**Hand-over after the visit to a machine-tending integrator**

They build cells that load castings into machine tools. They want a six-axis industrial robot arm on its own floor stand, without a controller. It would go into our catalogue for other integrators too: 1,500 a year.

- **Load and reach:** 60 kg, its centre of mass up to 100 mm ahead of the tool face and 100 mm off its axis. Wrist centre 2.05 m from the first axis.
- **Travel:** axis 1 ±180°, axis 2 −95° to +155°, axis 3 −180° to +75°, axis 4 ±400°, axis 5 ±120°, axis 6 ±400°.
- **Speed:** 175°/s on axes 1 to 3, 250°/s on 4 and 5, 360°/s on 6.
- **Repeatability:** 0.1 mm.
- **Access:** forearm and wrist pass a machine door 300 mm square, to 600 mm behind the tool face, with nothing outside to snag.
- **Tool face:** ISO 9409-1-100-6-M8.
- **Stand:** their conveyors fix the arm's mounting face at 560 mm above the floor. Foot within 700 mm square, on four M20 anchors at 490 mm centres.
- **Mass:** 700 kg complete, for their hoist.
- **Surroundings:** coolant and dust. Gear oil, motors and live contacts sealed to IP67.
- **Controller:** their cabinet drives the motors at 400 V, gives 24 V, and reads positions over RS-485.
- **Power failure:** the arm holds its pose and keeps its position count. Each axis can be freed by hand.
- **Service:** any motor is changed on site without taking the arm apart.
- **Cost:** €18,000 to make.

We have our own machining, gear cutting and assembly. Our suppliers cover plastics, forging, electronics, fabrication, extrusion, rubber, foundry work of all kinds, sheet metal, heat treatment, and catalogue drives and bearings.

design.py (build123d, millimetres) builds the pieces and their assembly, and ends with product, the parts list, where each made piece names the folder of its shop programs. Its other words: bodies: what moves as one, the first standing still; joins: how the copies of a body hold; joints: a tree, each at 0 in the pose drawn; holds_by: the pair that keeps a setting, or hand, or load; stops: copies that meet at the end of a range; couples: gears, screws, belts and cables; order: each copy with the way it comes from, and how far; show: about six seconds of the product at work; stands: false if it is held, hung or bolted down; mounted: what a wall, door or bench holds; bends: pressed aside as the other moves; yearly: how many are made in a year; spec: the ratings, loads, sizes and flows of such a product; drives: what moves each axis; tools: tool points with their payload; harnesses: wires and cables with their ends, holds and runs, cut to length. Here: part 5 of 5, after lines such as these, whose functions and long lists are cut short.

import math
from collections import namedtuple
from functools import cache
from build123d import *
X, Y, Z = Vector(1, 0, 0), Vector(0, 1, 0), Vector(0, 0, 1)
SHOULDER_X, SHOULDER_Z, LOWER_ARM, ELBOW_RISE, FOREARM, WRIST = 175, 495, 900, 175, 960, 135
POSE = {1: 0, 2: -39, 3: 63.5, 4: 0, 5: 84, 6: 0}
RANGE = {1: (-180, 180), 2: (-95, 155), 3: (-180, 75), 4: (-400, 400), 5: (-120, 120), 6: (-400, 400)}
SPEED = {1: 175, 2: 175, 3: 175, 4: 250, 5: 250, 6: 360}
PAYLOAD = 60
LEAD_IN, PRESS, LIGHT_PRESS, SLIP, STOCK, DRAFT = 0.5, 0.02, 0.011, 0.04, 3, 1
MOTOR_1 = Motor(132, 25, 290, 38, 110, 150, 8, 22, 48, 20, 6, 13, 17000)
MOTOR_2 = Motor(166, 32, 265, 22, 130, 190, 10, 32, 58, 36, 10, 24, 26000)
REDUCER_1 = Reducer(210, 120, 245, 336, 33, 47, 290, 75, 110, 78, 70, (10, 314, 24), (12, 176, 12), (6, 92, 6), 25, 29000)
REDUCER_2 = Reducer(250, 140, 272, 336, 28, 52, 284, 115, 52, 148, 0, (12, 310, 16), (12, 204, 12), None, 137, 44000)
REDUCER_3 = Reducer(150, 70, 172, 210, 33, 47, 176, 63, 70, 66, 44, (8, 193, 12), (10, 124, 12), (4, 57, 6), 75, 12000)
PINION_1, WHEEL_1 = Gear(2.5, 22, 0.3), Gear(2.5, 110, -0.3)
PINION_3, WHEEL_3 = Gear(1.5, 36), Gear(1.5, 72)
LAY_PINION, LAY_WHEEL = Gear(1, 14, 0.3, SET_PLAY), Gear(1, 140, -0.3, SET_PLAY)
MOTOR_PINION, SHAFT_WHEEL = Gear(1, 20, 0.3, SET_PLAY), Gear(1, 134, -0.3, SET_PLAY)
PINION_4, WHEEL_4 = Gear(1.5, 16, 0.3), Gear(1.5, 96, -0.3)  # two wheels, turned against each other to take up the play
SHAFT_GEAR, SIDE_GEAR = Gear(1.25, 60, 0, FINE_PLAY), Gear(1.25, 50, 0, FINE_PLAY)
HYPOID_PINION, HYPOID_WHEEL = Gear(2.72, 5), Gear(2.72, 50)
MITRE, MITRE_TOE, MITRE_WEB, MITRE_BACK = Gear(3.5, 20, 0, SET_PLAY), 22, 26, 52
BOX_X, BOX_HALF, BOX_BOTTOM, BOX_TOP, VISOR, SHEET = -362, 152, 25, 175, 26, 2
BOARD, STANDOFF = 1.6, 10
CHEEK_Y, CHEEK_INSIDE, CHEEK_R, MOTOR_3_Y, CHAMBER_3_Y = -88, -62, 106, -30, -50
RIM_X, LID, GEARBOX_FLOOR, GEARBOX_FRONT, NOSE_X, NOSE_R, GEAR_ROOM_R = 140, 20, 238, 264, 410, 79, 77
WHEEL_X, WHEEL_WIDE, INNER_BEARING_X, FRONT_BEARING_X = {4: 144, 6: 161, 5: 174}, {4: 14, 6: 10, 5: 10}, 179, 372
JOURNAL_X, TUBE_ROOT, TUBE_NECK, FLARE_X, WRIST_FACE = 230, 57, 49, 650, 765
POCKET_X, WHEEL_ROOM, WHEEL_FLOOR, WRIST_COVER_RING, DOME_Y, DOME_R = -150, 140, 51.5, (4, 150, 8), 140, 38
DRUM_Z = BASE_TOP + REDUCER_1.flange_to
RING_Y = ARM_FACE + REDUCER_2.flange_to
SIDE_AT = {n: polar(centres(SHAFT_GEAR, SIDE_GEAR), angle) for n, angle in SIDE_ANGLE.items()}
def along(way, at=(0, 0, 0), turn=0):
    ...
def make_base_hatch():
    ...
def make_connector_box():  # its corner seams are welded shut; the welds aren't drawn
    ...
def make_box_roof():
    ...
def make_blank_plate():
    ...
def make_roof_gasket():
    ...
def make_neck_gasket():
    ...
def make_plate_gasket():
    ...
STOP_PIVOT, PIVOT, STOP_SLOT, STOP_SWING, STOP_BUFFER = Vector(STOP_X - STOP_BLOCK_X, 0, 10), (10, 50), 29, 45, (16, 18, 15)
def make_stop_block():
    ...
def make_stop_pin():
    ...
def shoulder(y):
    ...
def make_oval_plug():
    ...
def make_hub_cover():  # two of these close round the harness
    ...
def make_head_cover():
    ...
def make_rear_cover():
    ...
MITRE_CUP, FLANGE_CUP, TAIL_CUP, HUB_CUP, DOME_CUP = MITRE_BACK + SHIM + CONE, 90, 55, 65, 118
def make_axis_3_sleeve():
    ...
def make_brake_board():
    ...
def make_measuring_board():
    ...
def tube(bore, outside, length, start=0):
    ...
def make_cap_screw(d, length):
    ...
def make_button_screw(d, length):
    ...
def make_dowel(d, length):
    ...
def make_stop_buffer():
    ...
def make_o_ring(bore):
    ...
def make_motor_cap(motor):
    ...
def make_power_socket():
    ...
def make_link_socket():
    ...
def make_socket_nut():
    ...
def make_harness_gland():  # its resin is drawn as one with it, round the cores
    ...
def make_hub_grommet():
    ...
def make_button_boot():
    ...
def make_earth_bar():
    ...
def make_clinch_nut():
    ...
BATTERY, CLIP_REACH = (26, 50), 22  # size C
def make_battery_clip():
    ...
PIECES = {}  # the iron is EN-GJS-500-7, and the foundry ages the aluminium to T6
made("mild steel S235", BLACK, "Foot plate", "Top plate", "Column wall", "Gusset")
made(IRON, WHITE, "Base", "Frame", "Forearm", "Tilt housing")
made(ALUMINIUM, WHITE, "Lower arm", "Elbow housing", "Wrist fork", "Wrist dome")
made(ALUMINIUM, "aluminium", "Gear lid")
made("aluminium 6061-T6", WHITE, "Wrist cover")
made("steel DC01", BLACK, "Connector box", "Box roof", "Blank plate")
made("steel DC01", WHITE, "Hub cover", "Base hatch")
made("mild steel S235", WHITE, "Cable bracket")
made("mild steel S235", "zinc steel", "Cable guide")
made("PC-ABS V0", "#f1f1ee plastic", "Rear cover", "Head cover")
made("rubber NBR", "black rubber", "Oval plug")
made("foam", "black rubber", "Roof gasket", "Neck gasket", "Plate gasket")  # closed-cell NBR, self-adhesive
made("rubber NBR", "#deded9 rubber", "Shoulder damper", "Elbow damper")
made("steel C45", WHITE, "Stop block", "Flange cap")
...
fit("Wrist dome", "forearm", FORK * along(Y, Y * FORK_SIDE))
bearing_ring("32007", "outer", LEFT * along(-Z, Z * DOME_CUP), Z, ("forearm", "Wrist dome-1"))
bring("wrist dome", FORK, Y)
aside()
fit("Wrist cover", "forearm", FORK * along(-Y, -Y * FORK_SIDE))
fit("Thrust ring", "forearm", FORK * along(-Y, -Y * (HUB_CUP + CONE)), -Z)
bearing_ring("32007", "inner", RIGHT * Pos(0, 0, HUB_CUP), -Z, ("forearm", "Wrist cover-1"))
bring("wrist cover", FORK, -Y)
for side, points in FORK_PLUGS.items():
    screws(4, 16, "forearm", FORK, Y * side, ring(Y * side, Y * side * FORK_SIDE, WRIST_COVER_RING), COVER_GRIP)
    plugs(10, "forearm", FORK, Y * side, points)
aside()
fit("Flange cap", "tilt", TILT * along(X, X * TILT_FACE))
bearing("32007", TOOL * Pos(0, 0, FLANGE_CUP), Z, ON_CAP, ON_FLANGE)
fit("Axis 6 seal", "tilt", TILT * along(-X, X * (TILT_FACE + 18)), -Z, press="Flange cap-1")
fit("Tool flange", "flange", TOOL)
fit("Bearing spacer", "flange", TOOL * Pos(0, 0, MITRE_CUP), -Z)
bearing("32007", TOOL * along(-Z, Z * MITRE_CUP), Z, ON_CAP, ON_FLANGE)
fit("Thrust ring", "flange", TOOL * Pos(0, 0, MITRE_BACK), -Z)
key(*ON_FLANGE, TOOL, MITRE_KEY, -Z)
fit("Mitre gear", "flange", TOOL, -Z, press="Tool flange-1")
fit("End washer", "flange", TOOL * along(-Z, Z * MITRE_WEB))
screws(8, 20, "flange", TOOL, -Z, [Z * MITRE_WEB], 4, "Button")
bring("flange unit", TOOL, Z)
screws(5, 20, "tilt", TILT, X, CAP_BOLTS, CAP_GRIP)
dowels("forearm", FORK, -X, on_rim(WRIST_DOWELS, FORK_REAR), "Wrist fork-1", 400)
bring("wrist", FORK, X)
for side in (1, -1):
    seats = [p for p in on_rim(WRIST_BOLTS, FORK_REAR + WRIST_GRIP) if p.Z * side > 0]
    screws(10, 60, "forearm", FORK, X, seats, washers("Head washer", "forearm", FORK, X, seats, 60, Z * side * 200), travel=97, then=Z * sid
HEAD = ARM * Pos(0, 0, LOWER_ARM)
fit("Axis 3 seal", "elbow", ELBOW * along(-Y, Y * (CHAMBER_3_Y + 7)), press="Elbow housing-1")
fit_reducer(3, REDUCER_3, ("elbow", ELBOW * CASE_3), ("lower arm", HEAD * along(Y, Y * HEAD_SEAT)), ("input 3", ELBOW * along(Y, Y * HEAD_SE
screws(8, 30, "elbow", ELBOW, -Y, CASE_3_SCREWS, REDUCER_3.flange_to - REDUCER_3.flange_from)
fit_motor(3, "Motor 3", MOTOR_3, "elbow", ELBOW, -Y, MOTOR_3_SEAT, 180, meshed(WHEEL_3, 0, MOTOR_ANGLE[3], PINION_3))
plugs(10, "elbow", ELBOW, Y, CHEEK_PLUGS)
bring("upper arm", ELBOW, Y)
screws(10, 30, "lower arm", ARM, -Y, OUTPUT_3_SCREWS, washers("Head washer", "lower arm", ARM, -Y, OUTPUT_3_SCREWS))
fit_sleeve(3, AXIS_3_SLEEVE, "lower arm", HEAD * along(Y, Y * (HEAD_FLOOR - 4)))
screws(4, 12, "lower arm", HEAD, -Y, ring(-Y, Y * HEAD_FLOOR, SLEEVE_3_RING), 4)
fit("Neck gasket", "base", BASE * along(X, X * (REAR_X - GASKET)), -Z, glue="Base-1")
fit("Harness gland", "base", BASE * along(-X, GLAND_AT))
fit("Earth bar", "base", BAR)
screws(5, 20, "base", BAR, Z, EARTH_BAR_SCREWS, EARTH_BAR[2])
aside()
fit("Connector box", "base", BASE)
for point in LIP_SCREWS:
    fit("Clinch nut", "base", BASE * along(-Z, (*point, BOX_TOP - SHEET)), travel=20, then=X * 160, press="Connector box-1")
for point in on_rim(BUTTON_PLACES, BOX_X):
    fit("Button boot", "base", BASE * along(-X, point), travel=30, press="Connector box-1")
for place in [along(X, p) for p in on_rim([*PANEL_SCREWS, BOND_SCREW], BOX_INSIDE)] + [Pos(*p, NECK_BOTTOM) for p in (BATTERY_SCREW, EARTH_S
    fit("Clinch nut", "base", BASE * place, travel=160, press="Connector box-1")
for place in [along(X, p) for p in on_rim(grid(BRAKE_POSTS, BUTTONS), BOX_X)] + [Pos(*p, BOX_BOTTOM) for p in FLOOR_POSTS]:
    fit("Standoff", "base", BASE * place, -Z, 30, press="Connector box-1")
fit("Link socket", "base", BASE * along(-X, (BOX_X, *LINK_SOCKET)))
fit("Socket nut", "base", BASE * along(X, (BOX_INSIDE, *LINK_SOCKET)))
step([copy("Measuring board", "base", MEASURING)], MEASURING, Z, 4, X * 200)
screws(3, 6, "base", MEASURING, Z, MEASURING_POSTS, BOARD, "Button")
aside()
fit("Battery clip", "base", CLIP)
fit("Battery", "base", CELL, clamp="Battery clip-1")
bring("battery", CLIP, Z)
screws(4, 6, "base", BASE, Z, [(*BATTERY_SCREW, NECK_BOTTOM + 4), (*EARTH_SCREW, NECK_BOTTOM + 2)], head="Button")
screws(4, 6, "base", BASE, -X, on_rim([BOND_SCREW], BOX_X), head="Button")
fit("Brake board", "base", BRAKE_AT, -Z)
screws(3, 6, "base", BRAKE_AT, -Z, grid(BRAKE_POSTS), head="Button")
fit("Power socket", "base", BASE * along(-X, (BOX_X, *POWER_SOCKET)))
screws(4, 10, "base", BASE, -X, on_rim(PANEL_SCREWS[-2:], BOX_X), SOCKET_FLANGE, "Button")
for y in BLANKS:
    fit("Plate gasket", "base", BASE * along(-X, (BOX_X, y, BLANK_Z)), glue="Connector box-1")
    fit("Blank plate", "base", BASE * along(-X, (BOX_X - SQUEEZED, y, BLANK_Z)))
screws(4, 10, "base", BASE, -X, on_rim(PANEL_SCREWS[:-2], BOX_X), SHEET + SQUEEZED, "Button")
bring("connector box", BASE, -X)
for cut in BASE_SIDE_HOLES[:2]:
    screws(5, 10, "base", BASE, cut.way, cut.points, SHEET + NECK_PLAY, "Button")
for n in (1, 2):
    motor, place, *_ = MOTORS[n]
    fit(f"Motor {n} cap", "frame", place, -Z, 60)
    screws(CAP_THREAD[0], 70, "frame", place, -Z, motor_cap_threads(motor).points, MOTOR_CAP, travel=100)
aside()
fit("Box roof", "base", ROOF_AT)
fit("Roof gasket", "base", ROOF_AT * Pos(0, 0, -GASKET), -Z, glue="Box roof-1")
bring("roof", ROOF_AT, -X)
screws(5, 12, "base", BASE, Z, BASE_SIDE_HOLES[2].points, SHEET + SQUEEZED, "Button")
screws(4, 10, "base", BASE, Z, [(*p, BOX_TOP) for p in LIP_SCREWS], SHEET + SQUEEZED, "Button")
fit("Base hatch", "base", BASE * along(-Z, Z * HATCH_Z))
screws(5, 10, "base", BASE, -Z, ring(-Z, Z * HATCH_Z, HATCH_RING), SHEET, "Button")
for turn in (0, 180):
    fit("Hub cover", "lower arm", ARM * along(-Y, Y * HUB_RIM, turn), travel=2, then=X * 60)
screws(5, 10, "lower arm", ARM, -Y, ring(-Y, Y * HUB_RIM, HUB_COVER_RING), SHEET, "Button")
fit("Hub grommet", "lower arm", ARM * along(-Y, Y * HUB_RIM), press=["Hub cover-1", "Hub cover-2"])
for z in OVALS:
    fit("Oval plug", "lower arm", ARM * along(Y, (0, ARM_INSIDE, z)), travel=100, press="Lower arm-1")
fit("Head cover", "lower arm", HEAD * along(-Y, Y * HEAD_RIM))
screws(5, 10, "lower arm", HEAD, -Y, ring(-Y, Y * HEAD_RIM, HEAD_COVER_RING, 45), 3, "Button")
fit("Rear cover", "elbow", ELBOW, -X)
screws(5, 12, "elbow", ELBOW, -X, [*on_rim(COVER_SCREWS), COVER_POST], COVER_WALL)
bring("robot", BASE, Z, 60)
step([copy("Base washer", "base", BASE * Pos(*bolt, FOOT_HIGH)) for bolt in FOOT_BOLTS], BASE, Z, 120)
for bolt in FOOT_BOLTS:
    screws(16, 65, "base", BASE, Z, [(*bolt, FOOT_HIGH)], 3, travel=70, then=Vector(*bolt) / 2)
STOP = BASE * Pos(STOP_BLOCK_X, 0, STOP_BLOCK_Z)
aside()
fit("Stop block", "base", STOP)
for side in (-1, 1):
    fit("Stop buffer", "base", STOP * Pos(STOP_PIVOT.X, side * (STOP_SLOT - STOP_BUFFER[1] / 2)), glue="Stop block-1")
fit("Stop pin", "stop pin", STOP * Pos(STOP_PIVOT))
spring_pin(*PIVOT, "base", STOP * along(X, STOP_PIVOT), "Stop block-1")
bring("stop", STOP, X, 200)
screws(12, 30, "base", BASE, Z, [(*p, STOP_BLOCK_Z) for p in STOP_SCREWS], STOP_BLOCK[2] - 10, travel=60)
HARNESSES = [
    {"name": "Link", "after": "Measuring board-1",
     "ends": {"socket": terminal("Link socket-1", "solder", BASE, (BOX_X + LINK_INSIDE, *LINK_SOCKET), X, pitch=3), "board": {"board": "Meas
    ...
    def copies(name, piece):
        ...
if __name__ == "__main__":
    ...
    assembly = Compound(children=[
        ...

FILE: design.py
        *copies("O-ring 95", make_o_ring(95)),  # O-ring 95
        *copies("Cap screw M8x25", make_cap_screw(8, 25)),  # Cap screw M8x25
        *copies("Axis 3 sleeve", make_axis_3_sleeve()),  # Axis 3 sleeve
        *copies("O-ring 40", make_o_ring(40)),  # O-ring 40
        *copies("Cap screw M4x12", make_cap_screw(4, 12)),  # Cap screw M4x12
        *copies("Neck gasket", make_neck_gasket()),  # Neck gasket
        *copies("Harness gland", make_harness_gland()),  # Harness gland
        *copies("Earth bar", make_earth_bar()),  # Earth bar
        *copies("Connector box", make_connector_box()),  # Connector box
        *copies("Clinch nut", make_clinch_nut()),  # Clinch nut
        *copies("Button boot", make_button_boot()),  # Button boot
        *copies("Standoff", tube(3, 4.2, STANDOFF + SHEET)),  # Standoff
        *copies("Link socket", make_link_socket()),  # Link socket
        *copies("Socket nut", make_socket_nut()),  # Socket nut
        *copies("Measuring board", make_measuring_board()),  # Measuring board
        *copies("Button screw M3x6", make_button_screw(3, 6)),  # Button screw M3x6
        *copies("Battery clip", make_battery_clip()),  # Battery clip
        *copies("Battery", tube(0, *BATTERY)),  # Battery
        *copies("Button screw M4x6", make_button_screw(4, 6)),  # Button screw M4x6
        *copies("Brake board", make_brake_board()),  # Brake board
        *copies("Power socket", make_power_socket()),  # Power socket
        *copies("Button screw M4x10", make_button_screw(4, 10)),  # Button screw M4x10
        *copies("Plate gasket", make_plate_gasket()),  # Plate gasket
        *copies("Blank plate", make_blank_plate()),  # Blank plate
        *copies("Button screw M5x10", make_button_screw(5, 10)),  # Button screw M5x10
        *copies("Motor 1 cap", make_motor_cap(MOTOR_1)),  # Motor 1 cap
        *copies("Motor 2 cap", make_motor_cap(MOTOR_2)),  # Motor 2 cap
        *copies("Cap screw M5x70", make_cap_screw(5, 70)),  # Cap screw M5x70
        *copies("Box roof", make_box_roof()),  # Box roof
        *copies("Roof gasket", make_roof_gasket()),  # Roof gasket
        *copies("Button screw M5x12", make_button_screw(5, 12)),  # Button screw M5x12
        *copies("Base hatch", make_base_hatch()),  # Base hatch
        *copies("Hub cover", make_hub_cover()),  # Hub cover
        *copies("Hub grommet", make_hub_grommet()),  # Hub grommet
        *copies("Oval plug", make_oval_plug()),  # Oval plug
        *copies("Head cover", make_head_cover()),  # Head cover
        *copies("Rear cover", make_rear_cover()),  # Rear cover
        *copies("Cap screw M5x12", make_cap_screw(5, 12)),  # Cap screw M5x12
        *copies("Base washer", tube(17, 30, 3)),  # Base washer
        *copies("Cap screw M16x65", make_cap_screw(16, 65)),  # Cap screw M16x65
        *copies("Stop block", make_stop_block()),  # Stop block
        *copies("Stop buffer", make_stop_buffer()),  # Stop buffer
        *copies("Stop pin", make_stop_pin()),  # Stop pin
        *copies("Spring pin 10x50", make_dowel(10 + PRESS, 50)),  # Spring pin 10x50
        *copies("Cap screw M12x30", make_cap_screw(12, 30)),  # Cap screw M12x30
    ])


def hinge(name, on, moves, place, axis=None):
    joint = {"name": name, "type": "hinge", "on": on, "moves": moves, "at": spot(place, 0, 0, 0), "axis": heading(place)}
    return joint | {"range": [end - POSE[axis] for end in RANGE[axis]]} if axis else joint


def couple(follows, drive, ratio, *between, **words):
    return {"follows": follows, "drive": drive, "ratio": ratio, "between": list(between), **words}


def ratio(wheel, pinion):
    return wheel.teeth / pinion.teeth


def reach(seconds, *angles):
    return {"move": {f"axis {n}": angle - POSE[n] for n, angle in enumerate(angles, 1)}, "seconds": seconds}


LAY_STAGE, FIRST_STAGE, SIDE_STAGE, HYPOID_STAGE = ratio(LAY_WHEEL, LAY_PINION), ratio(SHAFT_WHEEL, MOTOR_PINION), ratio(SIDE_GEAR, SHAFT_GEAR), ratio(HYPOID_WHEEL, HYPOID_PINION)
RATIO = {1: REDUCER_1.ratio * ratio(WHEEL_1, PINION_1), 2: REDUCER_2.ratio, 3: REDUCER_3.ratio * ratio(WHEEL_3, PINION_3),
         4: LAY_STAGE * ratio(WHEEL_4, PINION_4)} | dict.fromkeys((5, 6), FIRST_STAGE * SIDE_STAGE * HYPOID_STAGE)
EFFICIENCY, OVERLOAD, AXIS_6_LIMIT = 0.87, 2, 105  # the controller limits motor 6's current to the flange's rating
RATED = {n: min(int(MOTORS[n][0].torque * RATIO[n] * EFFICIENCY), AXIS_6_LIMIT if n == 6 else math.inf) for n in RATIO}

product = {
    "name": "Six-axis industrial robot, 60 kg at 2.05 m",
    "yearly": 1500,

    "pieces": PIECES,
    "bodies": BODIES,
    "joins": JOINS,
    "joints": [
        hinge("axis 1", "base", "frame", BASE * Pos(0, 0, DRUM_Z), 1),
        hinge("axis 2", "frame", "lower arm", FRAME * along(Y, shoulder(RING_Y)), 2),
        hinge("axis 3", "lower arm", "elbow", HEAD * along(Y, Y * CHEEK_Y), 3),
        hinge("axis 4", "elbow", "forearm", on_axis_4(FRONT_BEARING_X), 4),
        hinge("axis 5", "forearm", "tilt", LEFT, 5),
        hinge("axis 6", "tilt", "flange", TOOL * Pos(0, 0, FLANGE_CUP), 6),
        hinge("stop pin", "base", "stop pin", STOP * along(X, STOP_PIVOT)) | {"range": [-STOP_SWING, STOP_SWING], "holds_by": ["Stop buffer-1", "Stop pin-1"]},
        hinge("input 1", "frame", "input 1", BASE * Pos(0, 0, DRUM_Z)),
        hinge("input 3", "elbow", "input 3", HEAD * along(Y, Y * CHEEK_Y)),
        *[hinge(f"rotor {n}", "frame" if n < 3 else "elbow", f"rotor {n}", MOTORS[n][1] * Pos(0, 0, -12)) for n in sorted(MOTORS)],
        hinge("layshaft", "elbow", "layshaft", on_layshaft(GEARBOX_FLOOR)),
        hinge("outer shaft", "forearm", "outer shaft", on_axis_4(JOURNAL_X)),
        hinge("inner shaft", "forearm", "inner shaft", on_axis_4(INNER_BEARING_X)),
        *[hinge(f"side shaft {n}", "forearm", f"side shaft {n}", FORK * along(X, (POCKET_X, *at))) for n, at in SIDE_AT.items()],
        hinge("cross shaft", "tilt", "cross shaft", LEFT * Pos(0, 0, MITRE_BACK))],
    "couples": [
        couple("input 1", "axis 1", REDUCER_1.ratio, "Reducer 1 input-1", "Reducer 1 output-1", unit=True),
        couple("rotor 1", "input 1", ratio(WHEEL_1, PINION_1), "Axis 1 pinion-1", "Axis 1 wheel-1"),
        couple("rotor 2", "axis 2", -REDUCER_2.ratio, "Reducer 2 input-1", "Reducer 2 output-1", unit=True),
        couple("input 3", "axis 3", REDUCER_3.ratio, "Reducer 3 input-1", "Reducer 3 output-1", unit=True),
        couple("rotor 3", "input 3", ratio(WHEEL_3, PINION_3), "Axis 3 pinion-1", "Axis 3 wheel-1"),
        couple("layshaft", "axis 4", -ratio(WHEEL_4, PINION_4), "Layshaft-1", "Axis 4 wheel-1"),
        couple("rotor 4", "layshaft", -LAY_STAGE, "Axis 4 pinion-1", "Drive wheel-1"),
        couple("side shaft 5", "axis 5", -HYPOID_STAGE, "Axis 5 hypoid pinion-1", "Axis 5 hypoid wheel-1", unit=True),
        couple("outer shaft", "side shaft 5", -SIDE_STAGE, "Outer gear-1", "Side shaft gear-1"),
        couple("cross shaft", "axis 6", -1, "Mitre gear-1", "Mitre gear-2"),
        # The wrist is a differential: side shaft 6 also turns with axis 5, and motors 5 and 6 with axis 4; each couple gives one share only
        couple("side shaft 6", "cross shaft", HYPOID_STAGE, "Axis 6 hypoid pinion-1", "Axis 6 hypoid wheel-1", unit=True),
        couple("inner shaft", "side shaft 6", -SIDE_STAGE, "Inner gear-1", "Side shaft gear-2"),
        couple("rotor 5", "outer shaft", -FIRST_STAGE, "Axis 5 pinion-1", "Outer wheel-1"),
        couple("rotor 6", "inner shaft", -FIRST_STAGE, "Axis 6 pinion-1", "Inner wheel-1")],
    "stops": [{"joint": "stop pin", "at": side * STOP_SWING, "between": ["Stop pin-1", "Stop block-1"]} for side in (-1, 1)],
    "bends": [[f"Stop buffer-{k}", "Stop pin-1"] for k in (1, 2)],
    # Motor 6 turns with axis 4 as well as with axis 5
    "drives": [{"joint": f"axis {n}", "by": list(MOTORS[n][2:]), "rated": RATED[n], "peak": OVERLOAD * RATED[n], "speed": SPEED[n], "brake": True} | ({"with": f"axis {n - 1}"} if n > 4 else {}) for n in RATIO],
    "tools": [{"on": "Tool flange-1", "at": spot(TOOL, 0, 0, WRIST), "payload_kg": PAYLOAD}],
    "harnesses": HARNESSES,
    "order": BENCHES[0],
    "show": [reach(1.5, 0, 35, 10, 0, 45, 90), reach(1, 0, 5, -5, 0, 90, 90), reach(1.5, -100, 25, -25, 180, 30, -100), reach(1.5, 80, 10, -50, -90, -60, 300), reach(1.5, *POSE.values())],
    "stands": False,
    "mounted": ["Foot plate-1"],  # by four M20 floor anchors
    "spec": {"grams": 425000 + 205000,  # the robot, and an estimate for the pedestal
             "volts": 400, "mates": [["Tool flange-1", "PCD 100"]],
             "loads": [{"on": "Tool flange-1", "newtons": round(9.81 * PAYLOAD), "way": [0, 0, -1], "at": spot(TOOL, 0, 0, WRIST)}]},
}
